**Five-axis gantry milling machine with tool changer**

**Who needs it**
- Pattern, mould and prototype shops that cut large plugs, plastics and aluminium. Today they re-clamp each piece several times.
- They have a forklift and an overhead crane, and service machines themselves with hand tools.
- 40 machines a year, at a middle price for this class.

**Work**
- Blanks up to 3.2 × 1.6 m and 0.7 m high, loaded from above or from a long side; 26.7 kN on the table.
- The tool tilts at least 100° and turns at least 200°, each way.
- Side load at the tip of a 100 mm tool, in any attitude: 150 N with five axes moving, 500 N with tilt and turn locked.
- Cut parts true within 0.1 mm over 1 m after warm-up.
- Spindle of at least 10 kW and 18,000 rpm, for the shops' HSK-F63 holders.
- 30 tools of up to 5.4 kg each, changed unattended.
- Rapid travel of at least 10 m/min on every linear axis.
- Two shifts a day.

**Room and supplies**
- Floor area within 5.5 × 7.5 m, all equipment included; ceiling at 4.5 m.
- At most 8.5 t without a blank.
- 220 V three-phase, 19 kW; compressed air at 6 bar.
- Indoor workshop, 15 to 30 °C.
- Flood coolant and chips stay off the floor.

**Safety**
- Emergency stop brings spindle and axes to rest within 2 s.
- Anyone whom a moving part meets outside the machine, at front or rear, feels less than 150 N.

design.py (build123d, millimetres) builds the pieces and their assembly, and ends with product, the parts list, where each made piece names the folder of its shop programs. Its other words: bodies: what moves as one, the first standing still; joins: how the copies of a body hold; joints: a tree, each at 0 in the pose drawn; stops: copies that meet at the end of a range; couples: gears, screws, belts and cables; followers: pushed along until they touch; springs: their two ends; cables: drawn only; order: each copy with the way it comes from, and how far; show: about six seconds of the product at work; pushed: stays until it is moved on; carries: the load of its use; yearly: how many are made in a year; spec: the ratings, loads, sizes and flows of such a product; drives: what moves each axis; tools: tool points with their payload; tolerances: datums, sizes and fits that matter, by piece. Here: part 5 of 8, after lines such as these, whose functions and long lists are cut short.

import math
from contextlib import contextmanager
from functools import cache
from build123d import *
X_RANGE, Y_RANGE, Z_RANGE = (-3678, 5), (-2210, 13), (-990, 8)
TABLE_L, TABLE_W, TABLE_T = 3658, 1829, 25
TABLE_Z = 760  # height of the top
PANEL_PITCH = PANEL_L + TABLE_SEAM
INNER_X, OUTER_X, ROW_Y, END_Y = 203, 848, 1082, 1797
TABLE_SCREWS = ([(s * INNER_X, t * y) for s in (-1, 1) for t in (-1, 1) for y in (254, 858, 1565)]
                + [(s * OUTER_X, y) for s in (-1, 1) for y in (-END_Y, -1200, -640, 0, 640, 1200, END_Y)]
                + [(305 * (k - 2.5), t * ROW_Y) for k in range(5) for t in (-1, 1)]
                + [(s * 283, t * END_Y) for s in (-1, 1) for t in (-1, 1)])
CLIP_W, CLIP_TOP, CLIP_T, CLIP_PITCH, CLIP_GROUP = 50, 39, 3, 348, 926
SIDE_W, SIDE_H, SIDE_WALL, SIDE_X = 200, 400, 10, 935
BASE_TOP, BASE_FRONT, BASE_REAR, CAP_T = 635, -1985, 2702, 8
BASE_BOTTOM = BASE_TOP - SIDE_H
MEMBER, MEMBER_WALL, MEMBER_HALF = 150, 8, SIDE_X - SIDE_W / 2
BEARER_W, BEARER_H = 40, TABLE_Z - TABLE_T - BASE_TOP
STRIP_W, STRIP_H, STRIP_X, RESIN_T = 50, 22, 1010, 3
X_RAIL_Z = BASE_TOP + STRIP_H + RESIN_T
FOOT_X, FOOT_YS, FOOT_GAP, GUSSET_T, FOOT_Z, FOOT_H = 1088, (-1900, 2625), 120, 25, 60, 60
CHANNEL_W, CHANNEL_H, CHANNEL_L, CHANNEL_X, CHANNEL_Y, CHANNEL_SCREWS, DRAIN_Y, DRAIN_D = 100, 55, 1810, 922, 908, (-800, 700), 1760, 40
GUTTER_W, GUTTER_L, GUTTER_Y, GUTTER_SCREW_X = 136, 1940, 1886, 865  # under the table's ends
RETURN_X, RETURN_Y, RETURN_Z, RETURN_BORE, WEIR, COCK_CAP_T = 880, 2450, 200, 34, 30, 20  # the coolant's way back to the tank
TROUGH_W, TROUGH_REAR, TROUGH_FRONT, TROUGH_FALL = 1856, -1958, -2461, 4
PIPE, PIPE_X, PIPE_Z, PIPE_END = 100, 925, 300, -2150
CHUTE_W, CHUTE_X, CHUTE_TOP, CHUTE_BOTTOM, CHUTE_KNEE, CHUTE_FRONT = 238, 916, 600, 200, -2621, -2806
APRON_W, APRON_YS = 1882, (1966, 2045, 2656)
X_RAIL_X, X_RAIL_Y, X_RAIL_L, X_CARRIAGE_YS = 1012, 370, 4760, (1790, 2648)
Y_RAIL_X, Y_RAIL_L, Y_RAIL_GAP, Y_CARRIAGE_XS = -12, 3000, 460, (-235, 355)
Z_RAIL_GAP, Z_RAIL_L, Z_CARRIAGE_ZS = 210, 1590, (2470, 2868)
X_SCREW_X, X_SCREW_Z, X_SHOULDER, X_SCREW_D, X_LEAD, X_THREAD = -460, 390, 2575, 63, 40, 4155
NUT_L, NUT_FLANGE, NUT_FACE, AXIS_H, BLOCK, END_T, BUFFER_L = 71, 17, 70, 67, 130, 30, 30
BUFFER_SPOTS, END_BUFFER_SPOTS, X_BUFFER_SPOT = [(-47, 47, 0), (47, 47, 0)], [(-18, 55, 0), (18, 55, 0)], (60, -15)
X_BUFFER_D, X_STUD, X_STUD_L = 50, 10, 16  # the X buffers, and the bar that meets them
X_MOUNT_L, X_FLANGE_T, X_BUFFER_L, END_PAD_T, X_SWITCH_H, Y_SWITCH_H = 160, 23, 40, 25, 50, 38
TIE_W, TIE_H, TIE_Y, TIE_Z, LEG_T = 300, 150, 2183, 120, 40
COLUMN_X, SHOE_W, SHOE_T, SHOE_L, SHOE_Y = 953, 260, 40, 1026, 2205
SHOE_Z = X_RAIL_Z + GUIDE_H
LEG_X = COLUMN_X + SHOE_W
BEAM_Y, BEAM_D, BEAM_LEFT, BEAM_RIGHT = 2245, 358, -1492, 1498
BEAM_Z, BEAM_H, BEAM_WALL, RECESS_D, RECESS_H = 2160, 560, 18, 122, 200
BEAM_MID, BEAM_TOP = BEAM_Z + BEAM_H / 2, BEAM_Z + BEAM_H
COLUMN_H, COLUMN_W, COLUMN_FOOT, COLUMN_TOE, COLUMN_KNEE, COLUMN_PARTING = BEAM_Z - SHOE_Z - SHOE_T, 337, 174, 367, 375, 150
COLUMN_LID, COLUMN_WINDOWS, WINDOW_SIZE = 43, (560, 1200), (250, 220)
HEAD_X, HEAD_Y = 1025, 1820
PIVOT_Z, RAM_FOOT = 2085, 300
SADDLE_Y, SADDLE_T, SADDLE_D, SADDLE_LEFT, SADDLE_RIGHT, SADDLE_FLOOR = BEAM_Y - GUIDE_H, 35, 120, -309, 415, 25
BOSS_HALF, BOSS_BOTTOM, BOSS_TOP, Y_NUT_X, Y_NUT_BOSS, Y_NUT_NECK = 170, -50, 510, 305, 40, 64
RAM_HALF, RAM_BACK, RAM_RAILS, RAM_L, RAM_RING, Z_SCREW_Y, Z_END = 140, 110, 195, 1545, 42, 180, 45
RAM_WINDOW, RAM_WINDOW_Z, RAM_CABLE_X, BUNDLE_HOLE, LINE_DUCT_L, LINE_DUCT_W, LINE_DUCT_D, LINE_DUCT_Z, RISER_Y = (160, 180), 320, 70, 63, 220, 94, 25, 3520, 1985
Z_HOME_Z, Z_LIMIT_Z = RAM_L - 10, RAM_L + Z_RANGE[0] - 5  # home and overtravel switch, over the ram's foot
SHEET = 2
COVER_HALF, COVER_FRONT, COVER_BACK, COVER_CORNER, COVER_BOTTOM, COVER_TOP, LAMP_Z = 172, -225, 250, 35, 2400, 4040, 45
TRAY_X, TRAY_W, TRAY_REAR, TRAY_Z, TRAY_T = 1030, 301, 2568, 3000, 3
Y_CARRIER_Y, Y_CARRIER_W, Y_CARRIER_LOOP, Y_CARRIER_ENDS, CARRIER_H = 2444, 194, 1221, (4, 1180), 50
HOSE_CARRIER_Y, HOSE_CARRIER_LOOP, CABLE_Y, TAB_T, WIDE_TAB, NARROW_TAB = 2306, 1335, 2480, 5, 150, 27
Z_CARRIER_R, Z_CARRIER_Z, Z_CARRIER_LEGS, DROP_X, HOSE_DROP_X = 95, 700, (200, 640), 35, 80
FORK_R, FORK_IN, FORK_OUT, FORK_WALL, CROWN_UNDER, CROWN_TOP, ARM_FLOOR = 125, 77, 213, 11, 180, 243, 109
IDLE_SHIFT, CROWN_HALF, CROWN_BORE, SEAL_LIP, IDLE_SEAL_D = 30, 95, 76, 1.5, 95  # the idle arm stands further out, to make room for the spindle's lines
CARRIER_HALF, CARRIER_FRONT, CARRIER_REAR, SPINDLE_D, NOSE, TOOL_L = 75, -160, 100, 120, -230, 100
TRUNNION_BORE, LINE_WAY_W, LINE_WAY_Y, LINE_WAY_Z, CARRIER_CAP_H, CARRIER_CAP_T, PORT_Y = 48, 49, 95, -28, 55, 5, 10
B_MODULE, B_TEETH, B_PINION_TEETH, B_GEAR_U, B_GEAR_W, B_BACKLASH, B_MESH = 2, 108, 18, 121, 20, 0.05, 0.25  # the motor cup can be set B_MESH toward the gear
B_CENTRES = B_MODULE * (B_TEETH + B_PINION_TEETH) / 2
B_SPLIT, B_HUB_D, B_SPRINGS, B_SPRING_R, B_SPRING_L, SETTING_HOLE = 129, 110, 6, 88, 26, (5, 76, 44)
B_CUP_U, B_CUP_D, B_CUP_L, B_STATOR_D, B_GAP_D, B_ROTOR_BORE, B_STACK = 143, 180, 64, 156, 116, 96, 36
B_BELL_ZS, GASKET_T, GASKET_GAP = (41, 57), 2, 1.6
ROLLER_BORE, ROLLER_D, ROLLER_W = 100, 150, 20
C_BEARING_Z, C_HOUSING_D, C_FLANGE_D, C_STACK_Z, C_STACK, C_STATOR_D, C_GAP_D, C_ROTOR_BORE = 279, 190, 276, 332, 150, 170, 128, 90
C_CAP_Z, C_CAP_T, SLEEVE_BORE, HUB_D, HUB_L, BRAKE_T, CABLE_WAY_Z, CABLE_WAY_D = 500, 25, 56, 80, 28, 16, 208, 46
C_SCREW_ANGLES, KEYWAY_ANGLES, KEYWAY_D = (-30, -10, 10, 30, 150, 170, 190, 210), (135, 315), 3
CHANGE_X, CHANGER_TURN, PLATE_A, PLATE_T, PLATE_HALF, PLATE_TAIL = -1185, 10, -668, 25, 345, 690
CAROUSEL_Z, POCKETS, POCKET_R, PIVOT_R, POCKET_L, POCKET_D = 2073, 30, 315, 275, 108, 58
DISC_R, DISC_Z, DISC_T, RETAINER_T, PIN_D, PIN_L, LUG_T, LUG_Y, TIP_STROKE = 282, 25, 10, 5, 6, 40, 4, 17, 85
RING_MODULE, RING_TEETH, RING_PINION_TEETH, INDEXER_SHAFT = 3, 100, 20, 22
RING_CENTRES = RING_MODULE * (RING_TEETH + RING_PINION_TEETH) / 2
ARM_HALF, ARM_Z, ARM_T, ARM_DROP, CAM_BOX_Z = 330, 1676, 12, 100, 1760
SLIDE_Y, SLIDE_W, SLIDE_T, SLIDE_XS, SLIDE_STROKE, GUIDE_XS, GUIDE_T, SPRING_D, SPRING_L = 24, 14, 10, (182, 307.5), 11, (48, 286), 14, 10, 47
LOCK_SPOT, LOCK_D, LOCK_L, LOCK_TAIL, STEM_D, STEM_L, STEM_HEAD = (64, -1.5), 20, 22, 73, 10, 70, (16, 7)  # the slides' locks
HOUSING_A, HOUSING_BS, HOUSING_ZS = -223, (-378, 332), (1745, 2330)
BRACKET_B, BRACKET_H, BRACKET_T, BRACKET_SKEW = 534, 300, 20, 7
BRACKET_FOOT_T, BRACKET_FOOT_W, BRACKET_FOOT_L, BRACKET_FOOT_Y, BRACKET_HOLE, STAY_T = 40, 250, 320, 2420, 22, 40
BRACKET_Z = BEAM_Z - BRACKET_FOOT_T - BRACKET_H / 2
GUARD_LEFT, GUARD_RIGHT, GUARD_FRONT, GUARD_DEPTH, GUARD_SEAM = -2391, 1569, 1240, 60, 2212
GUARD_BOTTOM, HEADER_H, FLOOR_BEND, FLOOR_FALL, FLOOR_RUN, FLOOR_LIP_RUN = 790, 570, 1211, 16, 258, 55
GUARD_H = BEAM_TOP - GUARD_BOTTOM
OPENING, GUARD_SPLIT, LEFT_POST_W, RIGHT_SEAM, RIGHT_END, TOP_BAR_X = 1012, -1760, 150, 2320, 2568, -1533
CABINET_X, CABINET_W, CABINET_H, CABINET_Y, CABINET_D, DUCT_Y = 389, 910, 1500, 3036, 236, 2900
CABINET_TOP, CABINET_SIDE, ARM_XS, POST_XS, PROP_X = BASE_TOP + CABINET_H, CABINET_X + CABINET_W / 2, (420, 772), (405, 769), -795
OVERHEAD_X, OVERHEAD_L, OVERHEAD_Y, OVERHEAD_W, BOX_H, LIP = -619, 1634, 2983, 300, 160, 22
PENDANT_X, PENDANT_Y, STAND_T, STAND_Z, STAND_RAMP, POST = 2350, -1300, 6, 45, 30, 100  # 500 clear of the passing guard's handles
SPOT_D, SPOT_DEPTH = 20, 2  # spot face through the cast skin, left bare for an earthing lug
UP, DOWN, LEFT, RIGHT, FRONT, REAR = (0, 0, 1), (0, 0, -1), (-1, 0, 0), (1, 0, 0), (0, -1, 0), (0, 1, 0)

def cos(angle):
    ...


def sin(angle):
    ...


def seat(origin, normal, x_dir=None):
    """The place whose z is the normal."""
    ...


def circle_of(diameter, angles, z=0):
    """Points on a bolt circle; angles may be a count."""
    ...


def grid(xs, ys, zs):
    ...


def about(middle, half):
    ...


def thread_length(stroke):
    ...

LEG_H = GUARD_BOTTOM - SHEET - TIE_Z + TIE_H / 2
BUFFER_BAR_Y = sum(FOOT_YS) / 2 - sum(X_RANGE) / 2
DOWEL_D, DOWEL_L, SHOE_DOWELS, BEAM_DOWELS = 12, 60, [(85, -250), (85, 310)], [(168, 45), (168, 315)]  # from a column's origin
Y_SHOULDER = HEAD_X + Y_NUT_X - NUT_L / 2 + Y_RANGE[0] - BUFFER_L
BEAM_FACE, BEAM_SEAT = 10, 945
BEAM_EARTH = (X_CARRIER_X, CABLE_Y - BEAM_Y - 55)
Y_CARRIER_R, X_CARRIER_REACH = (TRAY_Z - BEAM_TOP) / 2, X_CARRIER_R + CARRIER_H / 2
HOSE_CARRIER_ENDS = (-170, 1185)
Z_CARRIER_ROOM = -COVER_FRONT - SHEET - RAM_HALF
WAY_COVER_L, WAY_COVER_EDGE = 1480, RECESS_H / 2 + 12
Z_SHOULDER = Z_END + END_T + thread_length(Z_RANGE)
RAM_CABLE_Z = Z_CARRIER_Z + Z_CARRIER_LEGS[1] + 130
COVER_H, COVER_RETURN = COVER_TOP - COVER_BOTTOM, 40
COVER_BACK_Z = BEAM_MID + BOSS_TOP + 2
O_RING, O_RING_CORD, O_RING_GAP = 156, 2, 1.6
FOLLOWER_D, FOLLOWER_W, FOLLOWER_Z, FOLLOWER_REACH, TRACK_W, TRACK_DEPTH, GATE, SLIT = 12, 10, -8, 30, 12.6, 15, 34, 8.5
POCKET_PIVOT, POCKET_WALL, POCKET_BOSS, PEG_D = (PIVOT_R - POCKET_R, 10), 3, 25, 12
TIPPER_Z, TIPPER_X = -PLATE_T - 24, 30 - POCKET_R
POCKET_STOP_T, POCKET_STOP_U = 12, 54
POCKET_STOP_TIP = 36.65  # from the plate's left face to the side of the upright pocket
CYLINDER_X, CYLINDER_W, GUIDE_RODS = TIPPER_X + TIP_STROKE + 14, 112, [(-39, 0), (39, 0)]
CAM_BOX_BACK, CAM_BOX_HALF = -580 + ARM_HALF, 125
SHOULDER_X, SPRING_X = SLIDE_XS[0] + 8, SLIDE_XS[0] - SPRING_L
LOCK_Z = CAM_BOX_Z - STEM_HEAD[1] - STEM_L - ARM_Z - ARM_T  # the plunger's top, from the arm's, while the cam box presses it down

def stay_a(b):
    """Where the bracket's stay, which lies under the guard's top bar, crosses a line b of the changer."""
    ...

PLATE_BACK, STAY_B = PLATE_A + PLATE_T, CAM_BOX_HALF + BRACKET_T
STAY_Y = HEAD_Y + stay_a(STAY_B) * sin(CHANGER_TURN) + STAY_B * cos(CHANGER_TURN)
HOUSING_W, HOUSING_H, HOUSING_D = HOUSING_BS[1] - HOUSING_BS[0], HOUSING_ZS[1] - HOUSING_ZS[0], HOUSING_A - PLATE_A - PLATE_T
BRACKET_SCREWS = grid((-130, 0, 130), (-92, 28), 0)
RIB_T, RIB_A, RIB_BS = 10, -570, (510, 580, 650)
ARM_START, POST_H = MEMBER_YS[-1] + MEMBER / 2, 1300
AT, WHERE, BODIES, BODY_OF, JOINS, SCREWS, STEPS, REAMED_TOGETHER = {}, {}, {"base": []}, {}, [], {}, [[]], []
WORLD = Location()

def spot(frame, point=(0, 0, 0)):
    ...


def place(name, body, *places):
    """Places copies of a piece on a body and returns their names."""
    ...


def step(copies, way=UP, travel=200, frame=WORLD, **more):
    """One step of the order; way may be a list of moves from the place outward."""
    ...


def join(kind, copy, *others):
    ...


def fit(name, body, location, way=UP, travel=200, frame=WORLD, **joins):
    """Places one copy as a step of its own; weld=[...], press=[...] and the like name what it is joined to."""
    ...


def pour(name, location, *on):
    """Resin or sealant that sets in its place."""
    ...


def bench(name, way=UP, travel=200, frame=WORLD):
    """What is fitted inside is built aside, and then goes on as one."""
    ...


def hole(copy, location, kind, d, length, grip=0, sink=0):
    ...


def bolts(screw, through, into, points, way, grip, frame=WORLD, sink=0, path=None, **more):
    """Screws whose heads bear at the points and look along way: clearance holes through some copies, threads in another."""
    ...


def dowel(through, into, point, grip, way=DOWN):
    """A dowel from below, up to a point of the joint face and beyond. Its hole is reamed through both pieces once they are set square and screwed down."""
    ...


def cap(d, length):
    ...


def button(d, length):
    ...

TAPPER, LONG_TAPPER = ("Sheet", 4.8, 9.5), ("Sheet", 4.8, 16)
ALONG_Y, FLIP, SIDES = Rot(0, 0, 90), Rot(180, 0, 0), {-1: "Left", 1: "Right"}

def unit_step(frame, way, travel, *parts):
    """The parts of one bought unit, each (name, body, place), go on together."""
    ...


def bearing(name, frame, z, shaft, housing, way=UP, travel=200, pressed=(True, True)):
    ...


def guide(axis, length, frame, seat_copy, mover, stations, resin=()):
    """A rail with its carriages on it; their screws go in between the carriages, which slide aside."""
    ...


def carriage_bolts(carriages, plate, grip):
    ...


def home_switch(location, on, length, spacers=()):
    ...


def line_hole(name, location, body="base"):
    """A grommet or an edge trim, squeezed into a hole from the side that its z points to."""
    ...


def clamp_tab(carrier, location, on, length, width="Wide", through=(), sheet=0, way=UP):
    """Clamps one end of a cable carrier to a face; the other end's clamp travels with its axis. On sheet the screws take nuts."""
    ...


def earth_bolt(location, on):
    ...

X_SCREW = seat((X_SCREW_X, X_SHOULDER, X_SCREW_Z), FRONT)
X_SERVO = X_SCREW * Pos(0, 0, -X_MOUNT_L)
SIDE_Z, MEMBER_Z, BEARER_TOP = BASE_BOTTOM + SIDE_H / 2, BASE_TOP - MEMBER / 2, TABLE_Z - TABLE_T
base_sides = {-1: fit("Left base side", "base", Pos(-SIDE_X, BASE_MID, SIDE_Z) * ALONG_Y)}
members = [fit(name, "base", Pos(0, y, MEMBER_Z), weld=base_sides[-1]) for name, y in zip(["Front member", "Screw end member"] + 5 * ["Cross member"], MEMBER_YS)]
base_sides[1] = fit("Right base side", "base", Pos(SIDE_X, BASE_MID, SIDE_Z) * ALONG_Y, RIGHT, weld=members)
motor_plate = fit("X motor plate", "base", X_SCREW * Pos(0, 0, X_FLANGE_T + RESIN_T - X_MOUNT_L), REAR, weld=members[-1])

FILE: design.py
end_pad = fit("End block pad", "base", Pos(X_SCREW_X, X_SHOULDER - X_THREAD - 19, BASE_TOP - MEMBER - END_PAD_T / 2), DOWN, weld=members[1])
arms = [fit("Cabinet arm", "base", Pos(x, (ARM_START + CABINET_Y + CABINET_D) / 2, MEMBER_Z) * ALONG_Y, REAR, weld=members[-1]) for x in ARM_XS]
bearers, front_caps, rear_caps, strips, x_buffers, x_carriages = [], {}, {}, {}, {}, {}
for s, hand in SIDES.items():
    outward, face = (s, 0, 0), (0, -s, 0)
    front_caps[s] = fit("Base front cap", "base", seat((s * SIDE_X, BASE_FRONT - CAP_T * (s < 0), SIDE_Z), face, outward), FRONT, weld=base_sides[s])
    rear_caps[s] = fit(f"{hand} rear cap", "base", seat((s * SIDE_X, BASE_REAR, SIDE_Z), REAR), REAR, weld=base_sides[s])
    fit("Drain elbow", "base", Pos(s * RETURN_X, RETURN_Y, BASE_BOTTOM) * Rot(0, 0, 90 + 90 * s), DOWN, 100, weld=base_sides[s])
    inner = fit("Inner bearer", "base", Pos(s * INNER_X, 0, BASE_TOP + BEARER_H / 2) * ALONG_Y, weld=members[1:5])
    outer = fit("Outer bearer", "base", Pos(s * OUTER_X, 0, BASE_TOP + BEARER_H / 2) * ALONG_Y, weld=base_sides[s])
    bearers += [inner, outer]
    for y in (-END_Y, -ROW_Y, ROW_Y, END_Y):
        bearers.append(fit("Cross bearer", "base", Pos(s * (INNER_X + OUTER_X) / 2, y, BEARER_TOP - BEARER_W / 2) * Rot(0, 0, 90 - 90 * s), weld=[inner, outer]))
    for y in about(0, PANEL_PITCH / 2):
        fit("Cross bearer", "base", Pos(s * (INNER_X + OUTER_X) / 2, y, BEARER_TOP - BEARER_W / 2) * Rot(0, 0, 90 - 90 * s), weld=[inner, outer])
    for y in FOOT_YS:
        gussets = {t: fit("Foot gusset", "base", seat((s * (SIDE_X + SIDE_W / 2), y + t * (FOOT_GAP + GUSSET_T) / 2 + s * GUSSET_T / 2, BASE_BOTTOM), face, outward), outward, 300, weld=base_sides[s])
                   for t in (-1, 1)}
        fit("Foot block", "base", Pos(s * FOOT_X, y, FOOT_Z + FOOT_H / 2) * ALONG_Y, outward, weld=gussets.values())
    strips[s] = fit("Rail strip", "base", Pos(s * STRIP_X, X_RAIL_Y, BASE_TOP + STRIP_H / 2) * Rot(0, 0, 90 * s), weld=base_sides[s])
bearers += [fit("Middle bearer", "base", Pos(0, y, BEARER_TOP - BEARER_W / 2), weld=[bearers[0], bearers[6]]) for y in (-ROW_Y, ROW_Y)]
for y in about(0, PANEL_PITCH / 2):
    fit("Middle bearer", "base", Pos(0, y, BEARER_TOP - BEARER_W / 2), weld=[bearers[0], bearers[6]])
posts = [fit("Cabinet post", "base", seat((x, DUCT_Y - POST / 2, BASE_TOP + POST_H / 2), RIGHT, UP), weld=arm) for x, arm in zip(POST_XS, arms)]
for x, post in zip(POST_XS, posts):
    fit("Cabinet post cap", "base", Pos(x, DUCT_Y - POST / 2, BASE_TOP + POST_H), weld=post)
prop_arm = fit("Prop arm", "base", Pos(PROP_X, (ARM_START + OVERHEAD_Y + 50) / 2, BASE_TOP - 70) * ALONG_Y, REAR, weld=members[-1])
prop_post = fit("Prop post", "base", seat((PROP_X, OVERHEAD_Y, (BASE_TOP - 20 + CABINET_TOP - 6) / 2), RIGHT, UP), weld=prop_arm)
prop_plate = fit("Prop plate", "base", Pos(PROP_X, OVERHEAD_Y, CABINET_TOP - 6), weld=prop_post)
X_HOME = Pos(-962, 2680, BASE_TOP + X_SWITCH_H) * ALONG_Y  # it sees the shoe's underside, 4 away
home_switch(X_HOME, fit("X switch post", "base", X_HOME * Pos(0, 0, -X_SWITCH_H / 2), weld=base_sides[-1]), 30)
base_earth = earth_bolt(seat((ARM_XS[0] - 60, DUCT_Y + 70, MEMBER_Z), LEFT), arms[0])
for s in SIDES:
    for y, inward in zip(FOOT_YS, (1, -1)):
        fit("Levelling foot", "base", Pos(s * FOOT_X, y, 0), DOWN, 220)
        fit("Foot nut", "base", Pos(s * FOOT_X, y, FOOT_Z + FOOT_H), [(0, 0, 90), (s * 150, 0, 0)])
        buffer_at = (s * (SIDE_X + SIDE_W / 2 + X_BUFFER_SPOT[0]), y + inward * (FOOT_GAP / 2 + GUSSET_T), BASE_BOTTOM + X_BUFFER_SPOT[1])
        x_buffers[s, inward] = fit("X buffer", "base", seat(buffer_at, (0, inward, 0)), [(0, 30 * inward, 0), (s * 150, 0, 0)])
    rail_seat = pour("Rail seat", WHERE[strips[s]] * Pos(0, 0, STRIP_H / 2), strips[s])
    x_carriages[s] = guide("X", X_RAIL_L, Pos(s * X_RAIL_X, X_RAIL_Y, X_RAIL_Z) * ALONG_Y, strips[s], "bridge", [y - X_RAIL_Y for y in X_CARRIAGE_YS], [rail_seat])


def gutter(name, end, at, length, drains):
    """A gutter with both its ends welded shut, and a strainer in each drain."""
    with bench(f"{name.lower()} {len(AT.get(name, [])) + 1}"):
        copy = fit(name, "base", at)
        for way in (LEFT, RIGHT):
            fit(end, "base", seat((way[0] * length / 2, 0, 0), way, (0, way[0], 0)), way, 50, at, weld=copy)
    for x in drains:
        fit("Drain strainer", "base", Pos(x, 0, SHEET), UP, 60, at, rests=copy)
    return copy


for t in (-1, 1):
    for s in SIDES:
        channel_at = Pos(s * CHANNEL_X, t * CHANNEL_Y, BASE_TOP) * Rot(0, 0, 90 * t)
        bolts(button(5, 10), gutter("Chip channel", "Channel end", channel_at, CHANNEL_L, [DRAIN_Y - CHANNEL_Y]), base_sides[s], grid(CHANNEL_SCREWS, 0, SHEET), UP, SHEET, channel_at)
    end_gutter = gutter("End gutter", "Gutter end", Pos(0, t * GUTTER_Y, BASE_TOP), GUTTER_L, about(0, CHANNEL_X))
    for s in SIDES:
        bolts(button(5, 10), end_gutter, base_sides[s], [(s * GUTTER_SCREW_X, t * GUTTER_Y, BASE_TOP + SHEET)], UP, SHEET)
cock_at = seat((-866, BASE_REAR + COCK_CAP_T, BASE_BOTTOM + 40), REAR)
hole(rear_caps[-1], cock_at, "tapped", 16, 16)
fit("Flushing cock", "base", cock_at, REAR)

# ---- cross tie, X screw and servo
with bench("cross tie", DOWN, 900):
    tie_top = TIE_Z + TIE_H / 2
    tie = fit("Cross tie", "bridge", Pos(0, TIE_Y, TIE_Z))
    nut_plate = fit("X nut plate", "bridge", seat((X_SCREW_X, TIE_Y + 20, X_SCREW_Z), FRONT), weld=tie)
    for x in about(X_SCREW_X - 6, 95):
        fit("Nut gusset", "bridge", seat((x, TIE_Y + 20, tie_top), RIGHT), weld=[tie, nut_plate])
    legs, buffer_bars, floor_arms = {}, {}, {}
    for s, hand in SIDES.items():
        legs[s] = fit("Tie leg", "bridge", seat((s * (LEG_X + LEG_T / 2), TIE_Y, TIE_Z - TIE_H / 2 + LEG_H / 2), (s, 0, 0), UP), (s, 0, 0), weld=tie)
        buffer_bars[s] = fit("Buffer bar", "bridge", Pos(s * (SIDE_X + SIDE_W / 2 + X_BUFFER_SPOT[0]), BUFFER_BAR_Y, tie_top + X_BUFFER_D / 2) * ALONG_Y, weld=tie)
        reach = (GUARD_LEFT, GUARD_RIGHT)[s > 0]
        floor_arms[s] = fit(f"{hand} floor arm", "bridge", Pos((s * (LEG_X + LEG_T) + reach) / 2, GUARD_SEAM, GUARD_BOTTOM - SHEET - 25), (s, 0, 0), weld=legs[s])
X_NUT_Z = X_SHOULDER - TIE_Y + 20 + RESIN_T
x_screw, x_nut = unit_step(X_SCREW, UP, 5000, ("X ball screw", "X screw", WORLD), ("X ball nut", "bridge", Pos(0, 0, X_NUT_Z)))
nut_seat = pour("Nut seat", X_SCREW * Pos(0, 0, X_NUT_Z - RESIN_T), nut_plate)
bolts(cap(10, 40), [x_nut, nut_seat], nut_plate, circle_of(122, (-30, 0, 30, 150, 180, 210), X_NUT_Z + NUT_FLANGE), UP, NUT_FLANGE + RESIN_T, X_SCREW)
with bench("X thrust bearing", REAR, 300):
    x_housing = fit("X motor housing", "base", X_SCREW)
    bearing("Large thrust pair", X_SCREW, -40, x_screw, x_housing, pressed=(False, False))
    bolts(cap(6, 25), fit("X bearing cap", "base", X_SCREW, FRONT), x_housing, circle_of(105, 6, 12), UP, 12, X_SCREW)
housing_seat = pour("Housing seat", X_SCREW * Pos(0, 0, X_FLANGE_T - X_MOUNT_L), motor_plate)
bolts(cap(12, 45), [x_housing, housing_seat], motor_plate, circle_of(212, range(0, 360, 90), -X_MOUNT_L), DOWN, X_FLANGE_T + RESIN_T, X_SCREW)
fit("Lock nut M40", "X screw", X_SCREW * Pos(0, 0, -40) * FLIP, REAR)
with bench("X servo", DOWN, 200, X_SCREW):  # the coupling's second hub is clamped through the housing's key hole
    x_servo, x_shaft, x_rotor = unit_step(X_SERVO, DOWN, 200, ("X servo", "base", WORLD), ("X servo shaft", "X screw", WORLD), ("X servo rotor", "X rotor", WORLD))
    fit("X coupling", "X screw", Pos(0, 0, -61), frame=X_SCREW, clamp=[x_shaft, x_screw])
bolts(cap(12, 40), x_servo, x_housing, circle_of(200, 4, -X_MOUNT_L - 18), DOWN, 18, X_SCREW)
with bench("X end bearing", FRONT, 600):
    x_end = fit("X end block", "base", X_SCREW * Pos(0, 0, X_THREAD - 1))
    bearing("End bearing", X_SCREW, X_THREAD, x_screw, x_end, pressed=(True, False))
fit("Shaft circlip", "X screw", Pos(0, 0, X_THREAD + 16), UP, 60, X_SCREW)
bolts(cap(10, 130), x_end, end_pad, grid((-48, 48), -45, X_THREAD + 19), FRONT, BASE_TOP - MEMBER - END_PAD_T - X_SCREW_Z + 45, X_SCREW)

# ---- table, its clips, and the chip pans
panels = {k: fit(name, "base", Pos(0, k * PANEL_PITCH, TABLE_Z)) for k, name in zip((-1, 0, 1), ("Table front", "Table middle", "Table rear"))}
table_bolts = {}

for x, y in TABLE_SCREWS:
    across = {INNER_X: 0, OUTER_X: 1}.get(abs(x))
    under = bearers[6 * (x > 0) + across] if across is not None else min(bearers[2:6] + bearers[8:], key=lambda b: math.dist(spot(WHERE[b])[:2], (x, y)))
    table_bolts.setdefault((panels[round(y / PANEL_PITCH)], under), []).append((x, y, TABLE_Z - 13))
for (panel, under), points in table_bolts.items():
    bolts(cap(12, 30), panel, under, points, UP, TABLE_T - 13, sink=13)
for t in (-1, 1):
    pour("Seam seal", Pos(0, t * PANEL_PITCH / 2, TABLE_Z), panels[0], panels[t])
for turn, edge, groups in ((0, TABLE_L / 2, 2), (90, TABLE_W / 2, 4), (180, TABLE_L / 2, 2), (270, TABLE_W / 2, 4)):
    side = Rot(0, 0, turn) * Pos(0, edge, TABLE_Z)
    clips = place("Edge clip", "base", *[side * Pos((g - (groups - 1) / 2) * CLIP_GROUP + k * CLIP_PITCH, 0, 0) for g in range(groups) for k in (-1, 0, 1)])
    step(clips, UP, 60)
    for clip in clips:
        bolts(button(6, 16), clip, panels[max(-1, min(1, round(spot(WHERE[clip])[1] / PANEL_PITCH)))], [(0, CLIP_T, -TABLE_T / 2)], REAR, CLIP_T, WHERE[clip])
apron = fit("Rear apron", "base", Pos(0, APRON_YS[1], BASE_TOP))
kerb = fit("Rear kerb", "base", Pos(0, APRON_YS[2] + 50, BASE_TOP) * Rot(0, 0, 180))
trough = fit("Front trough", "base", Pos(0, BASE_FRONT - CAP_T, BASE_TOP))
bolts(button(5, 10), trough, members[0], grid((-457, 0, 457), TROUGH_REAR - 14, BASE_TOP + 3), UP, 3)
TROUGH_EDGE_Z = BASE_TOP - 3 + (6 + (TROUGH_FRONT - BASE_FRONT + CAP_T) * sin(TROUGH_FALL)) / cos(TROUGH_FALL)
for s, hand in SIDES.items():
    bolts(button(5, 10), apron, base_sides[s], grid(s * 890, (2250, 2560), BASE_TOP + SHEET), UP, SHEET)
    bolts(button(5, 12), kerb, base_sides[s], [(s * 890, APRON_YS[2] + 20, BASE_TOP + 4)], UP, 4)
    bolts(button(5, 10), trough, base_sides[s], [(s * 905, TROUGH_REAR - 14, BASE_TOP + 3)], UP, 3)
    pipe = fit("Drain pipe", "base", Pos(s * PIPE_X, (BASE_FRONT - CAP_T + PIPE_END) / 2, PIPE_Z) * ALONG_Y, (s, 0, 0), weld=front_caps[s])
    funnel = fit("Chute funnel", "base", Pos(s * PIPE_X, PIPE_END, PIPE_Z - PIPE / 2 - SHEET), DOWN, weld=pipe)
    hood = fit(f"{hand} chute hood", "base", Pos(s * CHUTE_X, TROUGH_FRONT, CHUTE_TOP), FRONT, weld=funnel)
    cheeks = {t: fit("Chute cheek", "base", seat((s * CHUTE_X + t * (CHUTE_W - SHEET) / 2 - SHEET / 2, TROUGH_FRONT, CHUTE_TOP), RIGHT), FRONT, 400, weld=hood) for t in (-1, 1)}
    fit("Chute stay", "base", seat((s * (CHUTE_X - CHUTE_W / 2 - 6) - 6, TROUGH_FRONT, TROUGH_EDGE_Z), RIGHT), weld=[trough, cheeks[-s]])

# ---- columns and beam
COLUMN_Z = SHOE_Z + SHOE_T
columns = {}
for s, hand in SIDES.items():
    with bench(f"{hand.lower()} column"):
        shoe = fit(f"{hand} shoe", "bridge", Pos(s * (COLUMN_X + SHOE_W / 2), SHOE_Y, SHOE_Z + SHOE_T / 2) * ALONG_Y)
        columns[s] = fit(f"{hand} column", "bridge", Pos(s * COLUMN_X, BEAM_Y, COLUMN_Z))
        bolts(cap(16, 70), shoe, columns[s], grid([s * (COLUMN_X + x) for x in (35, 135)], [BEAM_Y + y for y in (-320, -180, 295)], SHOE_Z), DOWN, SHOE_T)
        for x, y in SHOE_DOWELS:
            dowel(shoe, columns[s], (s * (COLUMN_X + x), BEAM_Y + y, COLUMN_Z), SHOE_T)
    carriage_bolts(x_carriages[s], shoe, SHOE_T)
    bolts(cap(16, 70), legs[s], shoe, grid(s * (LEG_X + LEG_T), about(TIE_Y, 95) + about(TIE_Y, 130), SHOE_Z + SHOE_T / 2), (s, 0, 0), LEG_T)
beam = fit("Beam", "bridge", Pos(0, BEAM_Y, BEAM_Z))
for s in SIDES:
    for y, inward in ((55, 100), (305, -100)):  # through the upper window
        bolts(cap(16, 70), columns[s], beam, grid([s * (COLUMN_X + x) for x in (60, 277)], BEAM_Y + y, BEAM_Z - COLUMN_LID), DOWN, COLUMN_LID, path=[(0, 0, -200), (0, inward, 0), (s * 400, 0, 0)])
    for x, y in BEAM_DOWELS * (s > 0):  # the right column holds the beam square, and the left one follows
        dowel(columns[s], beam, (COLUMN_X + x, BEAM_Y + y, BEAM_Z), COLUMN_LID, [(0, 0, -200), (0, BEAM_D / 2 - y, 0), (400, 0, 0)])
    for z in COLUMN_WINDOWS:
        cover_at = seat((s * (COLUMN_X + COLUMN_W), BEAM_Y + BEAM_D / 2, COLUMN_Z + z), (s, 0, 0), (0, s, 0))
        bolts(button(5, 12), fit("Column cover", "bridge", cover_at, (s, 0, 0), 300), columns[s], grid((-135, 135), (-125, 125), SHEET), UP, SHEET, cover_at)


def screw_drive(axis, frame, stroke, back, bed, mover):
    """Ball screw, bearing blocks, buffers and servo, built aside and screwed to their pads. back: the stroke toward the servo."""
    body, turning, length, nut_z = BODY_OF[bed], f"{axis} screw", thread_length(stroke), BUFFER_L + back + NUT_L
    with bench(f"{axis} drive", REAR, 200, frame):
        screw, nut = unit_step(frame, UP, 200, (f"{axis} ball screw", turning, WORLD), (f"{axis} ball nut", mover, Pos(0, 0, nut_z)))
        housing = fit("Nut housing", mover, Pos(0, 0, nut_z), DOWN, nut_z + 200, frame)
        bolts(cap(8, 30), nut, housing, circle_of(93, (-30, 0, 30, 150, 180, 210), nut_z + NUT_FLANGE), UP, NUT_FLANGE, frame)
        with bench(f"{axis} motor block", DOWN, 200, frame):
            motor_block = fit("Motor block", body, frame)
            bearing("Thrust pair", frame, -30, screw, motor_block, pressed=(False, False))
            bolts(cap(6, 20), fit("Bearing cap", body, WORLD, frame=frame), motor_block, circle_of(76, 4, 10), UP, 10, frame)
            near = [fit("Wide buffer", body, Pos(*p), frame=frame) for p in BUFFER_SPOTS]
        fit("Lock nut M30", turning, Pos(0, 0, -30) * FLIP, DOWN, 200, frame)
        with bench(f"{axis} servo", DOWN, 200, frame):
            servo, shaft = unit_step(frame, DOWN, 200, (f"{axis} servo", body, Pos(0, 0, -BLOCK)), (f"{axis} servo rotor", turning, Pos(0, 0, -BLOCK)))
            fit("Coupling", turning, Pos(0, 0, -51), frame=frame, clamp=[shaft, screw])
        bolts(cap(8, 25), servo, motor_block, circle_of(145, 4, -BLOCK - 13), DOWN, 13, frame)
        with bench(f"{axis} end block", UP, 200, frame):
            end_block = fit("End block", body, frame * Pos(0, 0, length))
            bearing("End bearing", frame, length, screw, end_block, DOWN, pressed=(True, False))
            far = [fit("Buffer", body, Pos(x, y, length) * FLIP, DOWN, frame=frame) for x, y, _ in END_BUFFER_SPOTS]
        fit("Shaft circlip", turning, Pos(0, 0, length + 16), UP, 60, frame)
    for holder, buffers, stud in ((motor_block, near, (8, 14)), (end_block, far, (6, 12))):
        for copy in buffers:
            hole(holder, WHERE[copy], "tapped", *stud)
    for holder, zs in ((motor_block, (-35, -90)), (end_block, length + END_T / 2)):
        bolts(cap(10, 130), holder, bed, grid((-50, 50), BLOCK / 2 - 17, zs), REAR, BLOCK / 2 + AXIS_H - 17, frame, 17)
    return {"screw": screw, "nut": nut, "housing": housing, "servo": [servo, shaft], "near": near[0], "far": far[0]}


def nut_bolts(drive, plate, grip):
    bolts(cap(10, grip + 15), plate, drive["housing"], grid((-16, 16), NUT_FACE + grip, about(-NUT_L / 2, 17.5)), REAR, grip, WHERE[drive["housing"]], path=[(0, 130, 0)])


# ---- Y guides and drive; saddle and ram are joined on the bench
Y_SCREW = seat((Y_SHOULDER, BEAM_Y + RECESS_D - AXIS_H, BEAM_MID), RIGHT, UP)
y_carriages = [copy for z in about(BEAM_MID, Y_RAIL_GAP / 2)
               for copy in guide("Y", Y_RAIL_L, seat((Y_RAIL_X, BEAM_Y, z), FRONT), beam, "saddle", [HEAD_X + x - Y_RAIL_X for x in Y_CARRIAGE_XS])]
y_drive = screw_drive("Y", Y_SCREW, Y_RANGE, -Y_RANGE[0], beam, "saddle")
Y_HOME = seat((1400, BEAM_Y + BEAM_FACE - Y_SWITCH_H, BEAM_MID + 170), FRONT)  # it sees the saddle's back, 5 away
home_switch(Y_HOME, beam, 70, [fit("Y switch spacer", "bridge", seat((0, 0, -Y_SWITCH_H / 2), REAR, UP), frame=Y_HOME)])
beam_earth = earth_bolt(WHERE[beam] * Pos(*BEAM_EARTH, BEAM_H - SPOT_DEPTH), beam)
for x in about(Y_RAIL_X + 10, WAY_COVER_L / 2):
    for s in SIDES:
        cover_at = seat((x, BEAM_Y + BEAM_FACE, BEAM_MID), FRONT, (s, 0, 0))
        bolts(button(5, 12), fit("Way cover", "bridge", cover_at, FRONT), beam, grid((-660, 0, 660), WAY_COVER_EDGE + 18, SHEET), UP, SHEET, cover_at)
HEAD = Pos(HEAD_X, HEAD_Y, PIVOT_Z)
RAM = HEAD * Pos(0, 0, RAM_FOOT)
Z_SCREW = RAM * seat((0, Z_SCREW_Y, Z_SHOULDER), DOWN, LEFT)
with bench("saddle and ram", FRONT, 1200):
    ram = fit("Ram", "ram", RAM)
    z_carriages = [copy for x in about(0, Z_RAIL_GAP / 2) for copy in
                   guide("Z", Z_RAIL_L, RAM * seat((x, RAM_RAILS, RAM_L / 2), REAR, UP), ram, "saddle", [z - PIVOT_Z - RAM_FOOT - RAM_L / 2 for z in Z_CARRIAGE_ZS])]
    z_drive = screw_drive("Z", Z_SCREW, Z_RANGE, -Z_RANGE[0], ram, "saddle")
    saddle = fit("Saddle", "saddle", Pos(HEAD_X, SADDLE_Y, BEAM_MID), REAR)
    carriage_bolts(z_carriages, saddle, SADDLE_FLOOR)
    nut_bolts(z_drive, saddle, SADDLE_FLOOR)
carriage_bolts(y_carriages, saddle, SADDLE_T)
nut_bolts(y_drive, saddle, SADDLE_T + Y_NUT_BOSS)


def brake_and_encoder(frame, housing, hub):
    """On a face at z = 0, round an 80 mm hub."""
    brake = fit("Ring brake", BODY_OF[housing], WORLD, frame=frame)
    bolts(cap(6, 25), brake, housing, circle_of(130, 6, BRAKE_T), UP, BRAKE_T, frame, path=[(0, 0, 130)])
    scale = fit("Encoder ring", BODY_OF[hub], Pos(0, 0, HUB_L - 4), frame=frame)
    bolts(cap(4, 10), scale, hub, circle_of(68, range(0, 360, 90), HUB_L + 4), UP, 4, frame, path=[(0, 0, 130)])
    bolts(cap(3, 12), fit("Encoder reader", BODY_OF[housing], WORLD, frame=frame), housing, grid(82.5, (-14, 14), 6), UP, 6, frame, path=[(0, 0, 130)])


def stator_keys(frame, housing, outside, stator_d, z):
    for a in KEYWAY_ANGLES:
        top = stator_d / 2 - KEYWAY_D + 12
        bolts(("Set", 6, 12), [], housing, [(top, 0, z)], RIGHT, top - outside / 2, frame * Rot(0, 0, a))


# ---- the head is built and tried on the bench, and bolted to the ram as one
DRIVE, IDLE = HEAD * seat((0, 0, 0), FRONT, UP), HEAD * seat((0, IDLE_SHIFT, 0), REAR, DOWN)
CUP = DRIVE * Pos(B_CENTRES, 0, B_CUP_U)
PINION = CUP * Rot(0, 0, 180 / B_PINION_TEETH)
MESH_SCREW_Z, RIM_R = B_CENTRES + B_CUP_D / 2 - B_MESH + 25, FORK_R - FORK_WALL / 2  # that screw sets the mesh before the cup is screwed tight
with bench("head", DOWN, 400):
    sleeve = fit("C sleeve", "fork", HEAD)
    with bench("C seal", UP, 400):
        seal_ring = fit("C seal ring", "ram", HEAD * Pos(0, 0, C_BEARING_Z))
        fit("C seal", "ram", HEAD * Pos(0, 0, C_BEARING_Z - 23), DOWN, press=seal_ring)
    fit("C flange seal", "ram", HEAD * Pos(0, 0, C_BEARING_Z - O_RING_GAP / 2), UP, 400)
    bearing("Head roller bearing", HEAD, C_BEARING_Z, sleeve, seal_ring, UP, 400, (False, False))
    fit("Lock nut M95", "fork", HEAD * Pos(0, 0, C_BEARING_Z + ROLLER_W), UP, 400)
    c_housing = fit("C housing", "ram", HEAD, UP, 400)
    bolts(cap(6, 30), seal_ring, c_housing, circle_of(184, 6, C_BEARING_Z - 23), DOWN, 23, HEAD)
    c_motor = unit_step(HEAD, UP, 400, ("C stator", "ram", Pos(0, 0, C_STACK_Z)), ("C rotor", "fork", Pos(0, 0, C_STACK_Z - 2)))
    join("glue", c_motor[0], c_housing)
    join("glue", c_motor[1], sleeve)
    stator_keys(HEAD, c_housing, C_HOUSING_D - 1, C_STATOR_D, C_STACK_Z + C_STACK / 2)
    c_cap = fit("C cap", "ram", HEAD * Pos(0, 0, C_CAP_Z))
    bolts(cap(5, 35), c_cap, c_housing, circle_of(180, 6, C_CAP_Z + C_CAP_T), UP, C_CAP_T, HEAD)
    bearing("Head ball bearing", HEAD, C_CAP_Z + C_CAP_T - 10, sleeve, c_cap)
    brake_and_encoder(HEAD * Pos(0, 0, C_CAP_Z + C_CAP_T), c_cap, sleeve)
    fork = fit("Fork", "fork", HEAD, DOWN, 400)
    bolts(cap(10, 80), fork, sleeve, circle_of(124, (-50, 0, 50, 130, 180, 230), CROWN_UNDER), DOWN, CROWN_TOP - CROWN_UNDER, HEAD, path=[(0, 0, -420)])
    fit("B drive seal", "fork", Pos(0, 0, FORK_IN + SEAL_LIP), frame=DRIVE, press=fork)
    fit("B idle seal", "fork", Pos(0, 0, FORK_IN + SEAL_LIP), frame=IDLE, press=fork)
    with bench("spindle", DOWN, 400):
        carrier = fit("Spindle carrier", "spindle carrier", HEAD)
        *spindle, collet = unit_step(HEAD, DOWN, 400, ("Spindle cartridge", "spindle carrier", WORLD), ("Spindle shaft", "spindle", WORLD), ("Spindle collet", "spindle", WORLD))
        bolts(cap(6, 30), spindle[0], carrier, circle_of(134, 8, CARRIER_FRONT - 16), DOWN, 16, HEAD)
        carrier_cap = fit("Carrier cap", "spindle carrier", HEAD * Pos(0, 0, CARRIER_REAR))
        bolts(cap(6, 70), carrier_cap, carrier, grid((-60, 60), (-40, 70), CARRIER_REAR + CARRIER_CAP_H), UP, CARRIER_CAP_H, HEAD)
    fit("B spacer", "spindle carrier", Pos(0, 0, CARRIER_HALF), frame=DRIVE)
    bearing("Head roller bearing", DRIVE, ARM_FLOOR - ROLLER_W, carrier, fork, pressed=(False, False))
    bolts(button(5, 20), fit("B clamp ring", "fork", Pos(0, 0, ARM_FLOOR), frame=DRIVE), fork, circle_of(166, 8, ARM_FLOOR + 7), UP, 7, DRIVE, path=[(0, 0, 150)])
    with bench("B gears", UP, 200, DRIVE):
        b_gear = fit("B gear", "spindle carrier", WORLD, frame=DRIVE)
        step(place("B gear spring", "spindle carrier", *[DRIVE * Rot(0, 0, a) * seat((B_SPRING_R, -B_SPRING_L / 2, B_SPLIT), REAR) for a in range(0, 360, 360 // B_SPRINGS)]), DOWN, 80, DRIVE)
        fit("B split gear", "spindle carrier", WORLD, DOWN, 80, DRIVE)
    bolts(cap(8, 70), b_gear, carrier, circle_of(80, (60, 90, 120, 240, 270, 300), CARRIER_HALF + 52), UP, 55, DRIVE, B_GEAR_U + B_GEAR_W - CARRIER_HALF - 52, [(0, 0, 200)])
    with bench("B motor", UP, 200, CUP):
        cup = fit("B motor cup", "fork", CUP)
        b_pinion, = place("B pinion", "B rotor", PINION)
        bearing("Pinion bearing", CUP, 4, b_pinion, cup, pressed=(False, True))
        bolts(button(3, 10), fit("Pinion bearing cap", "fork", Pos(0, 0, 34), frame=CUP), cup, circle_of(59, 4, 37), UP, 4, CUP, path=[(0, 0, 60)])
        step([b_pinion], DOWN, 100, CUP)
        fit("Pinion spacer", "B rotor", Pos(0, 0, 34), frame=CUP)
        fit("Key 8x7", "B rotor", WORLD, [(20, 0, 0), (0, 0, 100)], frame=PINION)
        bell = fit("B rotor bell", "B rotor", WORLD, frame=PINION)
        b_motor = unit_step(CUP, UP, 200, ("B stator", "fork", Pos(0, 0, 18)), ("B rotor", "B rotor", Pos(0, 0, 17)))
        join("glue", b_motor[0], cup)
        join("glue", b_motor[1], bell)
        stator_keys(CUP, cup, B_CUP_D - 2 * B_MESH, B_STATOR_D, 18 + B_STACK / 2)
        fit("End washer", "B rotor", Pos(0, 0, B_BELL_ZS[1]), frame=CUP)
        bolts(cap(8, 20), [], b_pinion, [(0, 0, B_BELL_ZS[1] + 3)], UP, 4, CUP)
    bolts(("Set", 8, 25), [], fork, [(0, -B_CUP_U - B_CUP_L / 2, MESH_SCREW_Z)], UP, MESH_SCREW_Z - CROWN_TOP, HEAD)
    bolts(cap(5, 80), cup, fork, circle_of(168, (-90, -60, -30, 30, 60, 90), B_CUP_L), UP, B_CUP_L, CUP)
    trunnion = fit("B idle trunnion", "spindle carrier", WORLD, frame=IDLE)
    bolts(cap(6, 70), trunnion, carrier, circle_of(65, [22.5 + 45 * k for k in range(-3, 3)], ARM_FLOOR + HUB_L - 7), UP, ARM_FLOOR + HUB_L - 4 - CARRIER_HALF, IDLE, 7, [(0, 0, 200)])
    bearing("Head ball bearing", IDLE, ARM_FLOOR - 10, trunnion, fork, pressed=(False, True))
    brake_and_encoder(IDLE * Pos(0, 0, ARM_FLOOR), fork, trunnion)
    for s, y in zip(SIDES, (-FORK_OUT, FORK_OUT + IDLE_SHIFT)):
        cover_at = HEAD * seat((0, y, 0), (0, s, 0), (-s, 0, 0))
        layers = [fit(name, "fork", Pos(0, 0, z), UP, 60, cover_at) for name, z in (("Fork gasket", 0), ("Fork cover", GASKET_GAP))]
        top = GASKET_GAP + 3
        bolts(button(4, 12), layers, fork, grid((-RIM_R, RIM_R), (0, 112, CROWN_TOP - 18), top) + [(0, CROWN_TOP - FORK_WALL / 2, top)] + circle_of(2 * RIM_R, range(216, 360, 36), top), UP, top, cover_at)
bolts(cap(10, 40), c_housing, ram, circle_of(246, C_SCREW_ANGLES, C_BEARING_Z), DOWN, RAM_FOOT - C_BEARING_Z, HEAD, path=[(0, 0, -420)])
cover_at = RAM * seat((0, -RAM_HALF, RAM_WINDOW_Z), FRONT)
bolts(button(5, 12), fit("Ram cover", "ram", cover_at, FRONT), ram, grid(about(0, RAM_WINDOW[0] / 2 + 14), about(0, RAM_WINDOW[1] / 2 + 14), SHEET), UP, SHEET, cover_at)
tool = fit("Tool holder", "spindle", HEAD * Pos(0, 0, NOSE), DOWN, clamp=collet)  # it goes in freely with the drawbar released, whose disc springs then pull the taper tight

# ---- head cover, tray and cable carriers
Z_CARRIER = RAM * seat((0, -RAM_HALF - Z_CARRIER_ROOM / 2, Z_CARRIER_Z), REAR, UP)
z_carrier = fit("Z cable carrier", "ram", Z_CARRIER, FRONT)
clamp_tab(z_carrier, Z_CARRIER * seat((Z_CARRIER_LEGS[1] + 30, Z_CARRIER_R, Z_CARRIER_ROOM / 2), DOWN, REAR), ram, 20, "Narrow")
ram_earth = earth_bolt(RAM * seat((0, SPOT_DEPTH - RAM_HALF, RAM_CABLE_Z), FRONT), ram)
COVER = Pos(HEAD_X, HEAD_Y, COVER_BOTTOM)
with bench("head cover", UP, 1800):
    cover_front = fit("Head cover front", "saddle", COVER * seat((0, COVER_FRONT, COVER_H / 2), REAR, LEFT))
    cover_sides = {s: fit("Head cover side", "saddle", COVER * seat((s * (COVER_HALF - SHEET / 2) - SHEET / 2, 0, 0), RIGHT), REAR, weld=cover_front) for s in SIDES}
    fit("Head cover back", "saddle", seat((HEAD_X, HEAD_Y + COVER_BACK, COVER_BACK_Z), FRONT), UP, 1100, weld=cover_sides.values())
    for s, y, z, along in ((-1, RISER_Y, LINE_DUCT_Z - 330, UP), (-1, HEAD_Y - 20, LINE_DUCT_Z, REAR), (1, HEAD_Y, TRAY_Z - 24, REAR)):
        fit("Line duct", "saddle", seat((HEAD_X + s * (COVER_HALF - SHEET - LINE_DUCT_D), y, z), (s, 0, 0), along), (-s, 0, 0), 100, weld=cover_sides[s])
    for s, z in zip(SIDES, (Z_LIMIT_Z, Z_HOME_Z)):  # both see the ram's side: overtravel opens as the ram's top sinks past it, home closes near the top of the stroke
        switch_at = RAM * seat((s * (COVER_HALF - SHEET), 0, z), (-s, 0, 0), REAR)
        bolts(button(4, 12), cover_sides[s], fit("Z switch", "saddle", switch_at, (-s, 0, 0), 100), grid((-12, 12), 0, -SHEET), DOWN, SHEET, switch_at)
    clamp_tab(z_carrier, Z_CARRIER * seat((Z_CARRIER_LEGS[0] + 30, -Z_CARRIER_R, -Z_CARRIER_ROOM / 2), UP, REAR), cover_front, 20, "Narrow", sheet=SHEET, way=DOWN)
cover_top = fit("Head cover top", "saddle", COVER * Pos(0, 0, COVER_H))
for s in SIDES:
    bolts(TAPPER, cover_top, cover_sides[s], grid(s * (COVER_HALF + SHEET), (-100, 200), COVER_H - 17), (s, 0, 0), SHEET, COVER)
    bolts(button(6, 12), cover_sides[s], saddle, grid(HEAD_X + s * COVER_HALF, SADDLE_Y - SADDLE_D + 12, (2430, 2670, 2920)), (s, 0, 0), SHEET)
lamp_at = COVER * seat((0, COVER_FRONT, LAMP_Z), FRONT)
bolts(LONG_TAPPER, fit("Work light", "saddle", lamp_at, FRONT), cover_front, grid((-33, 33), 0, 9), UP, 9, lamp_at)
COMB = seat((HEAD_X, SADDLE_Y + 6, BEAM_MID + BOSS_TOP), FRONT)
with bench("tray", REAR, 600):
    tray = fit("Saddle tray", "saddle", seat((TRAY_X, TRAY_REAR, TRAY_Z), DOWN))
    comb = fit("Tray bracket", "saddle", COMB, DOWN, weld=tray)
    line_hole("Grommet 63", Pos(TRAY_X + DROP_X, CABLE_Y, TRAY_Z), "saddle")
    line_hole("Grommet 20", Pos(TRAY_X + HOSE_DROP_X, HOSE_CARRIER_Y, TRAY_Z), "saddle")
bolts(cap(8, 20), comb, saddle, grid((-125, -50, 50, 125), -9, 0), DOWN, 6, COMB)
y_carrier = fit("Y cable carrier", "bridge", seat((Y_CARRIER_LOOP, Y_CARRIER_Y, BEAM_TOP + CARRIER_H / 2 + Y_CARRIER_R), REAR, LEFT), REAR, 400)
hose_carrier = fit("Hose carrier", "bridge", seat((HOSE_CARRIER_LOOP, HOSE_CARRIER_Y, BEAM_TOP + 15 + Y_CARRIER_R), REAR, LEFT), RIGHT, 2000)
for carrier_copy, (fixed, moving), y, width in ((y_carrier, Y_CARRIER_ENDS, Y_CARRIER_Y, "Wide"), (hose_carrier, HOSE_CARRIER_ENDS, HOSE_CARRIER_Y, "Narrow")):
    clamp_tab(carrier_copy, Pos(fixed - 35, y, BEAM_TOP) * ALONG_Y, beam, 20, width)
    clamp_tab(carrier_copy, Pos(moving - 35, y, TRAY_Z) * ALONG_Y, tray, 20, width, sheet=TRAY_T)

# ---- tool changer
CHANGER = Pos(CHANGE_X, HEAD_Y, 0) * Rot(0, 0, CHANGER_TURN)
CAROUSEL = CHANGER * seat((PLATE_A, 0, CAROUSEL_Z), LEFT, UP)
CAM = CHANGER * Pos(-ARM_HALF, 0, CAM_BOX_Z)
TIPPER = CAROUSEL * seat((CYLINDER_X, 0, TIPPER_Z), RIGHT)
FOOT_AT = Pos(TOP_BAR_X + (BRACKET_FOOT_W - STAY_T) / 2, BRACKET_FOOT_Y, BEAM_Z - BRACKET_FOOT_T / 2) * ALONG_Y

with bench("tool changer", [(0, 0, -60), (-1200, 0, 0)]):
    plate = fit("Changer plate", "bridge", CAROUSEL)
    axle = fit("Carousel axle", "bridge", WORLD, DOWN, frame=CAROUSEL)
    bolts(cap(8, 30), axle, plate, circle_of(76, 4, -PLATE_T - 14), DOWN, 14, CAROUSEL)
    with bench("tipper", DOWN, 200, CAROUSEL):
        tipper = unit_step(TIPPER, UP, 200, ("Tipper cylinder", "bridge", WORLD), ("Tipper rod", "tipper", WORLD))
        tipper_fork = fit("Tipper fork", "tipper", WORLD, LEFT, frame=CAROUSEL)
        bolts(cap(8, 55), tipper_fork, tipper[1], grid(-POCKET_R - 14, (-20, 20), TIPPER_Z), LEFT, TIPPER_X + POCKET_R + 14, CAROUSEL)
    bolts(cap(5, 60), tipper[0], plate, grid((CYLINDER_X + 15, CYLINDER_X + 110), (-23, 23), TIPPER_Z - 24), DOWN, 48, CAROUSEL)
    STOP_AT = CAROUSEL * seat((-PLATE_HALF, 0, 0), LEFT)
    pocket_stop = fit("Pocket stop", "bridge", WORLD, frame=STOP_AT)
    bolts(cap(6, 25), pocket_stop, plate, grid(about(0, GATE + 12), PLATE_T / 2, POCKET_STOP_T), UP, POCKET_STOP_T, STOP_AT)
    stop_screw, = bolts(("Set", 6, 20), [], pocket_stop, [(0, POCKET_STOP_TIP + 20, POCKET_STOP_T / 2)], REAR, POCKET_STOP_TIP + 20 - POCKET_STOP_U, STOP_AT)
    spacers = {b: fit("Cam box spacer", "bridge", Pos((PLATE_BACK + CAM_BOX_BACK - ARM_HALF) / 2, b, CAM_BOX_Z + 125), RIGHT, frame=CHANGER) for b in (-95, 95)}
    cam_box, quill, cam_shaft = unit_step(CAM, RIGHT, 300, ("Cam box", "bridge", WORLD), ("Cam box quill", "arm quill", WORLD), ("Cam box shaft", "double arm", WORLD))
    for b, spacer in spacers.items():
        bolts(cap(10, 110), [plate, spacer], cam_box, grid(PLATE_A, b, about(CAM_BOX_Z + 125, 45)), LEFT, CAM_BOX_BACK - ARM_HALF - PLATE_A, CHANGER)
    with bench("double arm", DOWN):
        double_arm, grips, locks = fit("Double arm", "double arm", CAM * Pos(0, 0, ARM_Z - CAM_BOX_Z)), {}, {}
        for body, lock, turn in (("grip 1", "lock 1", 0), ("grip 2", "lock 2", 180)):
            at = WHERE[double_arm] * Rot(0, 0, turn) * Pos(0, SLIDE_Y, ARM_T)
            slide = fit("Grip slide", body, at)
            spring = fit("Slide spring", "double arm", at * seat((SPRING_X, 0, SLIDE_T / 2), RIGHT))
            grips[body] = at, slide, spring, fit("Slide guide", "double arm", at)
            bolts(button(5, 20), grips[body][3], double_arm, grid((90, 115), 10, GUIDE_T) + grid(270, (-13.5, 13.5), GUIDE_T), UP, GUIDE_T, at)
            lock_at = at * Pos(*LOCK_SPOT, LOCK_Z)
            locks[lock] = [fit(name, owner, Pos(0, 0, z), way, 100, lock_at) for name, owner, z, way in
                           (("Lock plunger", lock, 0, DOWN), ("Lock spring", "double arm", GUIDE_T - LOCK_Z, UP), ("Lock sleeve", "double arm", GUIDE_T - LOCK_Z, UP),
                            ("Lock stem", lock, 0, UP))] + [grips[body][3]]
            hole(locks[lock][0], lock_at, "tapped", 8, 13)
    bolts(cap(8, 25), double_arm, cam_shaft, circle_of(58, 6, ARM_Z - CAM_BOX_Z), DOWN, ARM_T, CAM)
    INDEXER = CAROUSEL * Pos(RING_CENTRES, 0, 0)
    KEYED = Rot(0, 0, 180 / RING_PINION_TEETH)
    with bench("carousel servo", DOWN, 200, INDEXER):
        indexer = unit_step(INDEXER, DOWN, 200, ("Carousel servo", "bridge", Pos(0, 0, -PLATE_T)), ("Carousel servo shaft", "carousel pinion", Pos(0, 0, -PLATE_T) * KEYED))
        ring_pinion = fit("Carousel pinion", "carousel pinion", Pos(0, 0, 4) * KEYED, frame=INDEXER)
        bolts(("Set", 6, 8), [], ring_pinion, [(0, -19, -9)], FRONT, -1, WHERE[ring_pinion])
    bolts(cap(6, 20), indexer[0], plate, circle_of(100, 4, -PLATE_T - 9), DOWN, 9, INDEXER)
    ring_gear = fit("Carousel gear", "carousel", WORLD, frame=CAROUSEL)
    bearing("Large thrust pair", CAROUSEL, 20, axle, ring_gear, pressed=(False, False))
    fit("Lock nut M40", "bridge", Pos(0, 0, 60), frame=CAROUSEL)
    disc = fit("Carousel disc", "carousel", Pos(0, 0, DISC_Z), frame=CAROUSEL)
    bolts(cap(8, 20), disc, ring_gear, circle_of(200, 6, DISC_Z + DISC_T), UP, DISC_T, CAROUSEL)
    bolts(cap(6, 25), fit("X bearing cap", "carousel", Pos(0, 0, 60), frame=CAROUSEL), ring_gear, circle_of(105, 6, 72), UP, 12, CAROUSEL)
    followers = []
    for k in range(POCKETS):  # each pocket swings on its pin and is held level by the track; only the one at the gate is given its hinge
        body, at = "pocket" if k == POCKETS // 2 else "carousel", CAROUSEL * Rot(0, 0, 360 * k / POCKETS) * Pos(POCKET_R, 0, FOLLOWER_Z + FOLLOWER_REACH)
        with bench(f"pocket {k + 1}", UP, 200, at):
            pocket = fit("Tool pocket", body, at)
            fit("Pocket pin", body, seat((POCKET_PIVOT[0], -PIN_L / 2, POCKET_PIVOT[1]), REAR), REAR, 60, at, press=pocket)
            hole(fit("Pocket catch", body, WORLD, UP, 130, at), at * FLIP, "tapped", 8, 12)
            followers.append(fit("Pocket follower", body, WORLD, DOWN, 60, at))
    retainer = fit("Pin retainer", "carousel", Pos(0, 0, DISC_Z + DISC_T), frame=CAROUSEL)
    bolts(button(6, 16), retainer, disc, circle_of(2 * PIVOT_R - 50, range(6, 360, 24), DISC_Z + DISC_T + RETAINER_T), UP, RETAINER_T, CAROUSEL)
    with bench("changer bracket", REAR, 700, CHANGER):
        stay = fit("Bracket stay", "bridge", Pos(TOP_BAR_X, STAY_Y, BRACKET_Z) * ALONG_Y)
        stay_flange = fit("Stay flange", "bridge", seat((stay_a(STAY_B), STAY_B - BRACKET_T / 2, CAM_BOX_Z + 125), REAR, UP), FRONT, frame=CHANGER, weld=stay)
        web = fit("Bracket web", "bridge", CHANGER * Pos(PLATE_BACK + BRACKET_T, BRACKET_B, BRACKET_Z) * Rot(0, 0, BRACKET_SKEW), LEFT, weld=stay)
        bracket = fit("Bracket flange", "bridge", seat((PLATE_BACK + BRACKET_T / 2, BRACKET_B, BRACKET_Z), RIGHT, UP), LEFT, frame=CHANGER, weld=web)
        fit("Bracket foot", "bridge", FOOT_AT, weld=stay)
    bolts(cap(12, 40), stay_flange, cam_box, grid(about(stay_a(STAY_B), 50), STAY_B, about(CAM_BOX_Z + 125, 90)), REAR, BRACKET_T, CHANGER)
    bolts(cap(12, 40), bracket, plate, grid(PLATE_BACK + BRACKET_T, about(BRACKET_B, 70), about(BRACKET_Z, 110)), RIGHT, BRACKET_T, CHANGER)
    tail_rib = fit("Tail rib", "bridge", Pos(0, 0, BRACKET_Z + BRACKET_H / 2), frame=CHANGER)
    bolts(cap(8, 25), tail_rib, plate, grid(PLATE_A + PLATE_T / 2, RIB_BS, BRACKET_Z + BRACKET_H / 2 + RIB_T), UP, RIB_T, CHANGER)
    with bench("changer housing", UP, 700):
        changer_housing = fit("Changer housing", "bridge", CHANGER * seat((HOUSING_A, sum(HOUSING_BS) / 2, sum(HOUSING_ZS) / 2), LEFT, FRONT))
        fit("Changer lid", "bridge", CHANGER * Pos(HOUSING_A - HOUSING_D / 2, sum(HOUSING_BS) / 2, HOUSING_ZS[1]), weld=changer_housing)
        line_hole("Grommet 40", WHERE[changer_housing] * seat((-HOUSING_W / 2, 40, HOUSING_D - 130), LEFT), "bridge")
    bolts(("Sheet", 4.8, 32), plate, changer_housing, grid((-240, 240), (-330, 350), 0), UP, PLATE_T, CAROUSEL)
washers = [(x, y, -BRACKET_FOOT_T / 2 - 5) for x, y, _ in BRACKET_SCREWS]
step(place("Clamp washer", "bridge", *[FOOT_AT * Pos(*p) for p in washers]), DOWN, 30)
bolts(cap(12, 70), [], beam, washers, DOWN, BRACKET_FOOT_T + 5, FOOT_AT)

# ---- guard
FLOOR_Z, GUARD_MID, SEAM_ZS = GUARD_BOTTOM - SHEET, GUARD_BOTTOM + GUARD_H / 2, (1000, 2200, 2620)
floors = {s: fit(f"{hand} guard floor", "bridge", Pos(s * FLOOR_BEND, GUARD_FRONT, FLOOR_Z), FRONT, 1500) for s, hand in SIDES.items()}
fit("Column skirt", "bridge", Pos(-1185, 1870, GUARD_BOTTOM), LEFT, 1300, weld=floors[-1])
bolts(button(5, 10), floors[-1], floor_arms[-1], grid((-2250, -1850, -1400), GUARD_SEAM - 20, GUARD_BOTTOM), UP, SHEET)
bolts(button(5, 10), floors[1], floor_arms[1], grid((1275, 1490), about(GUARD_SEAM, 20), GUARD_BOTTOM), UP, SHEET)


trip_guides = {}
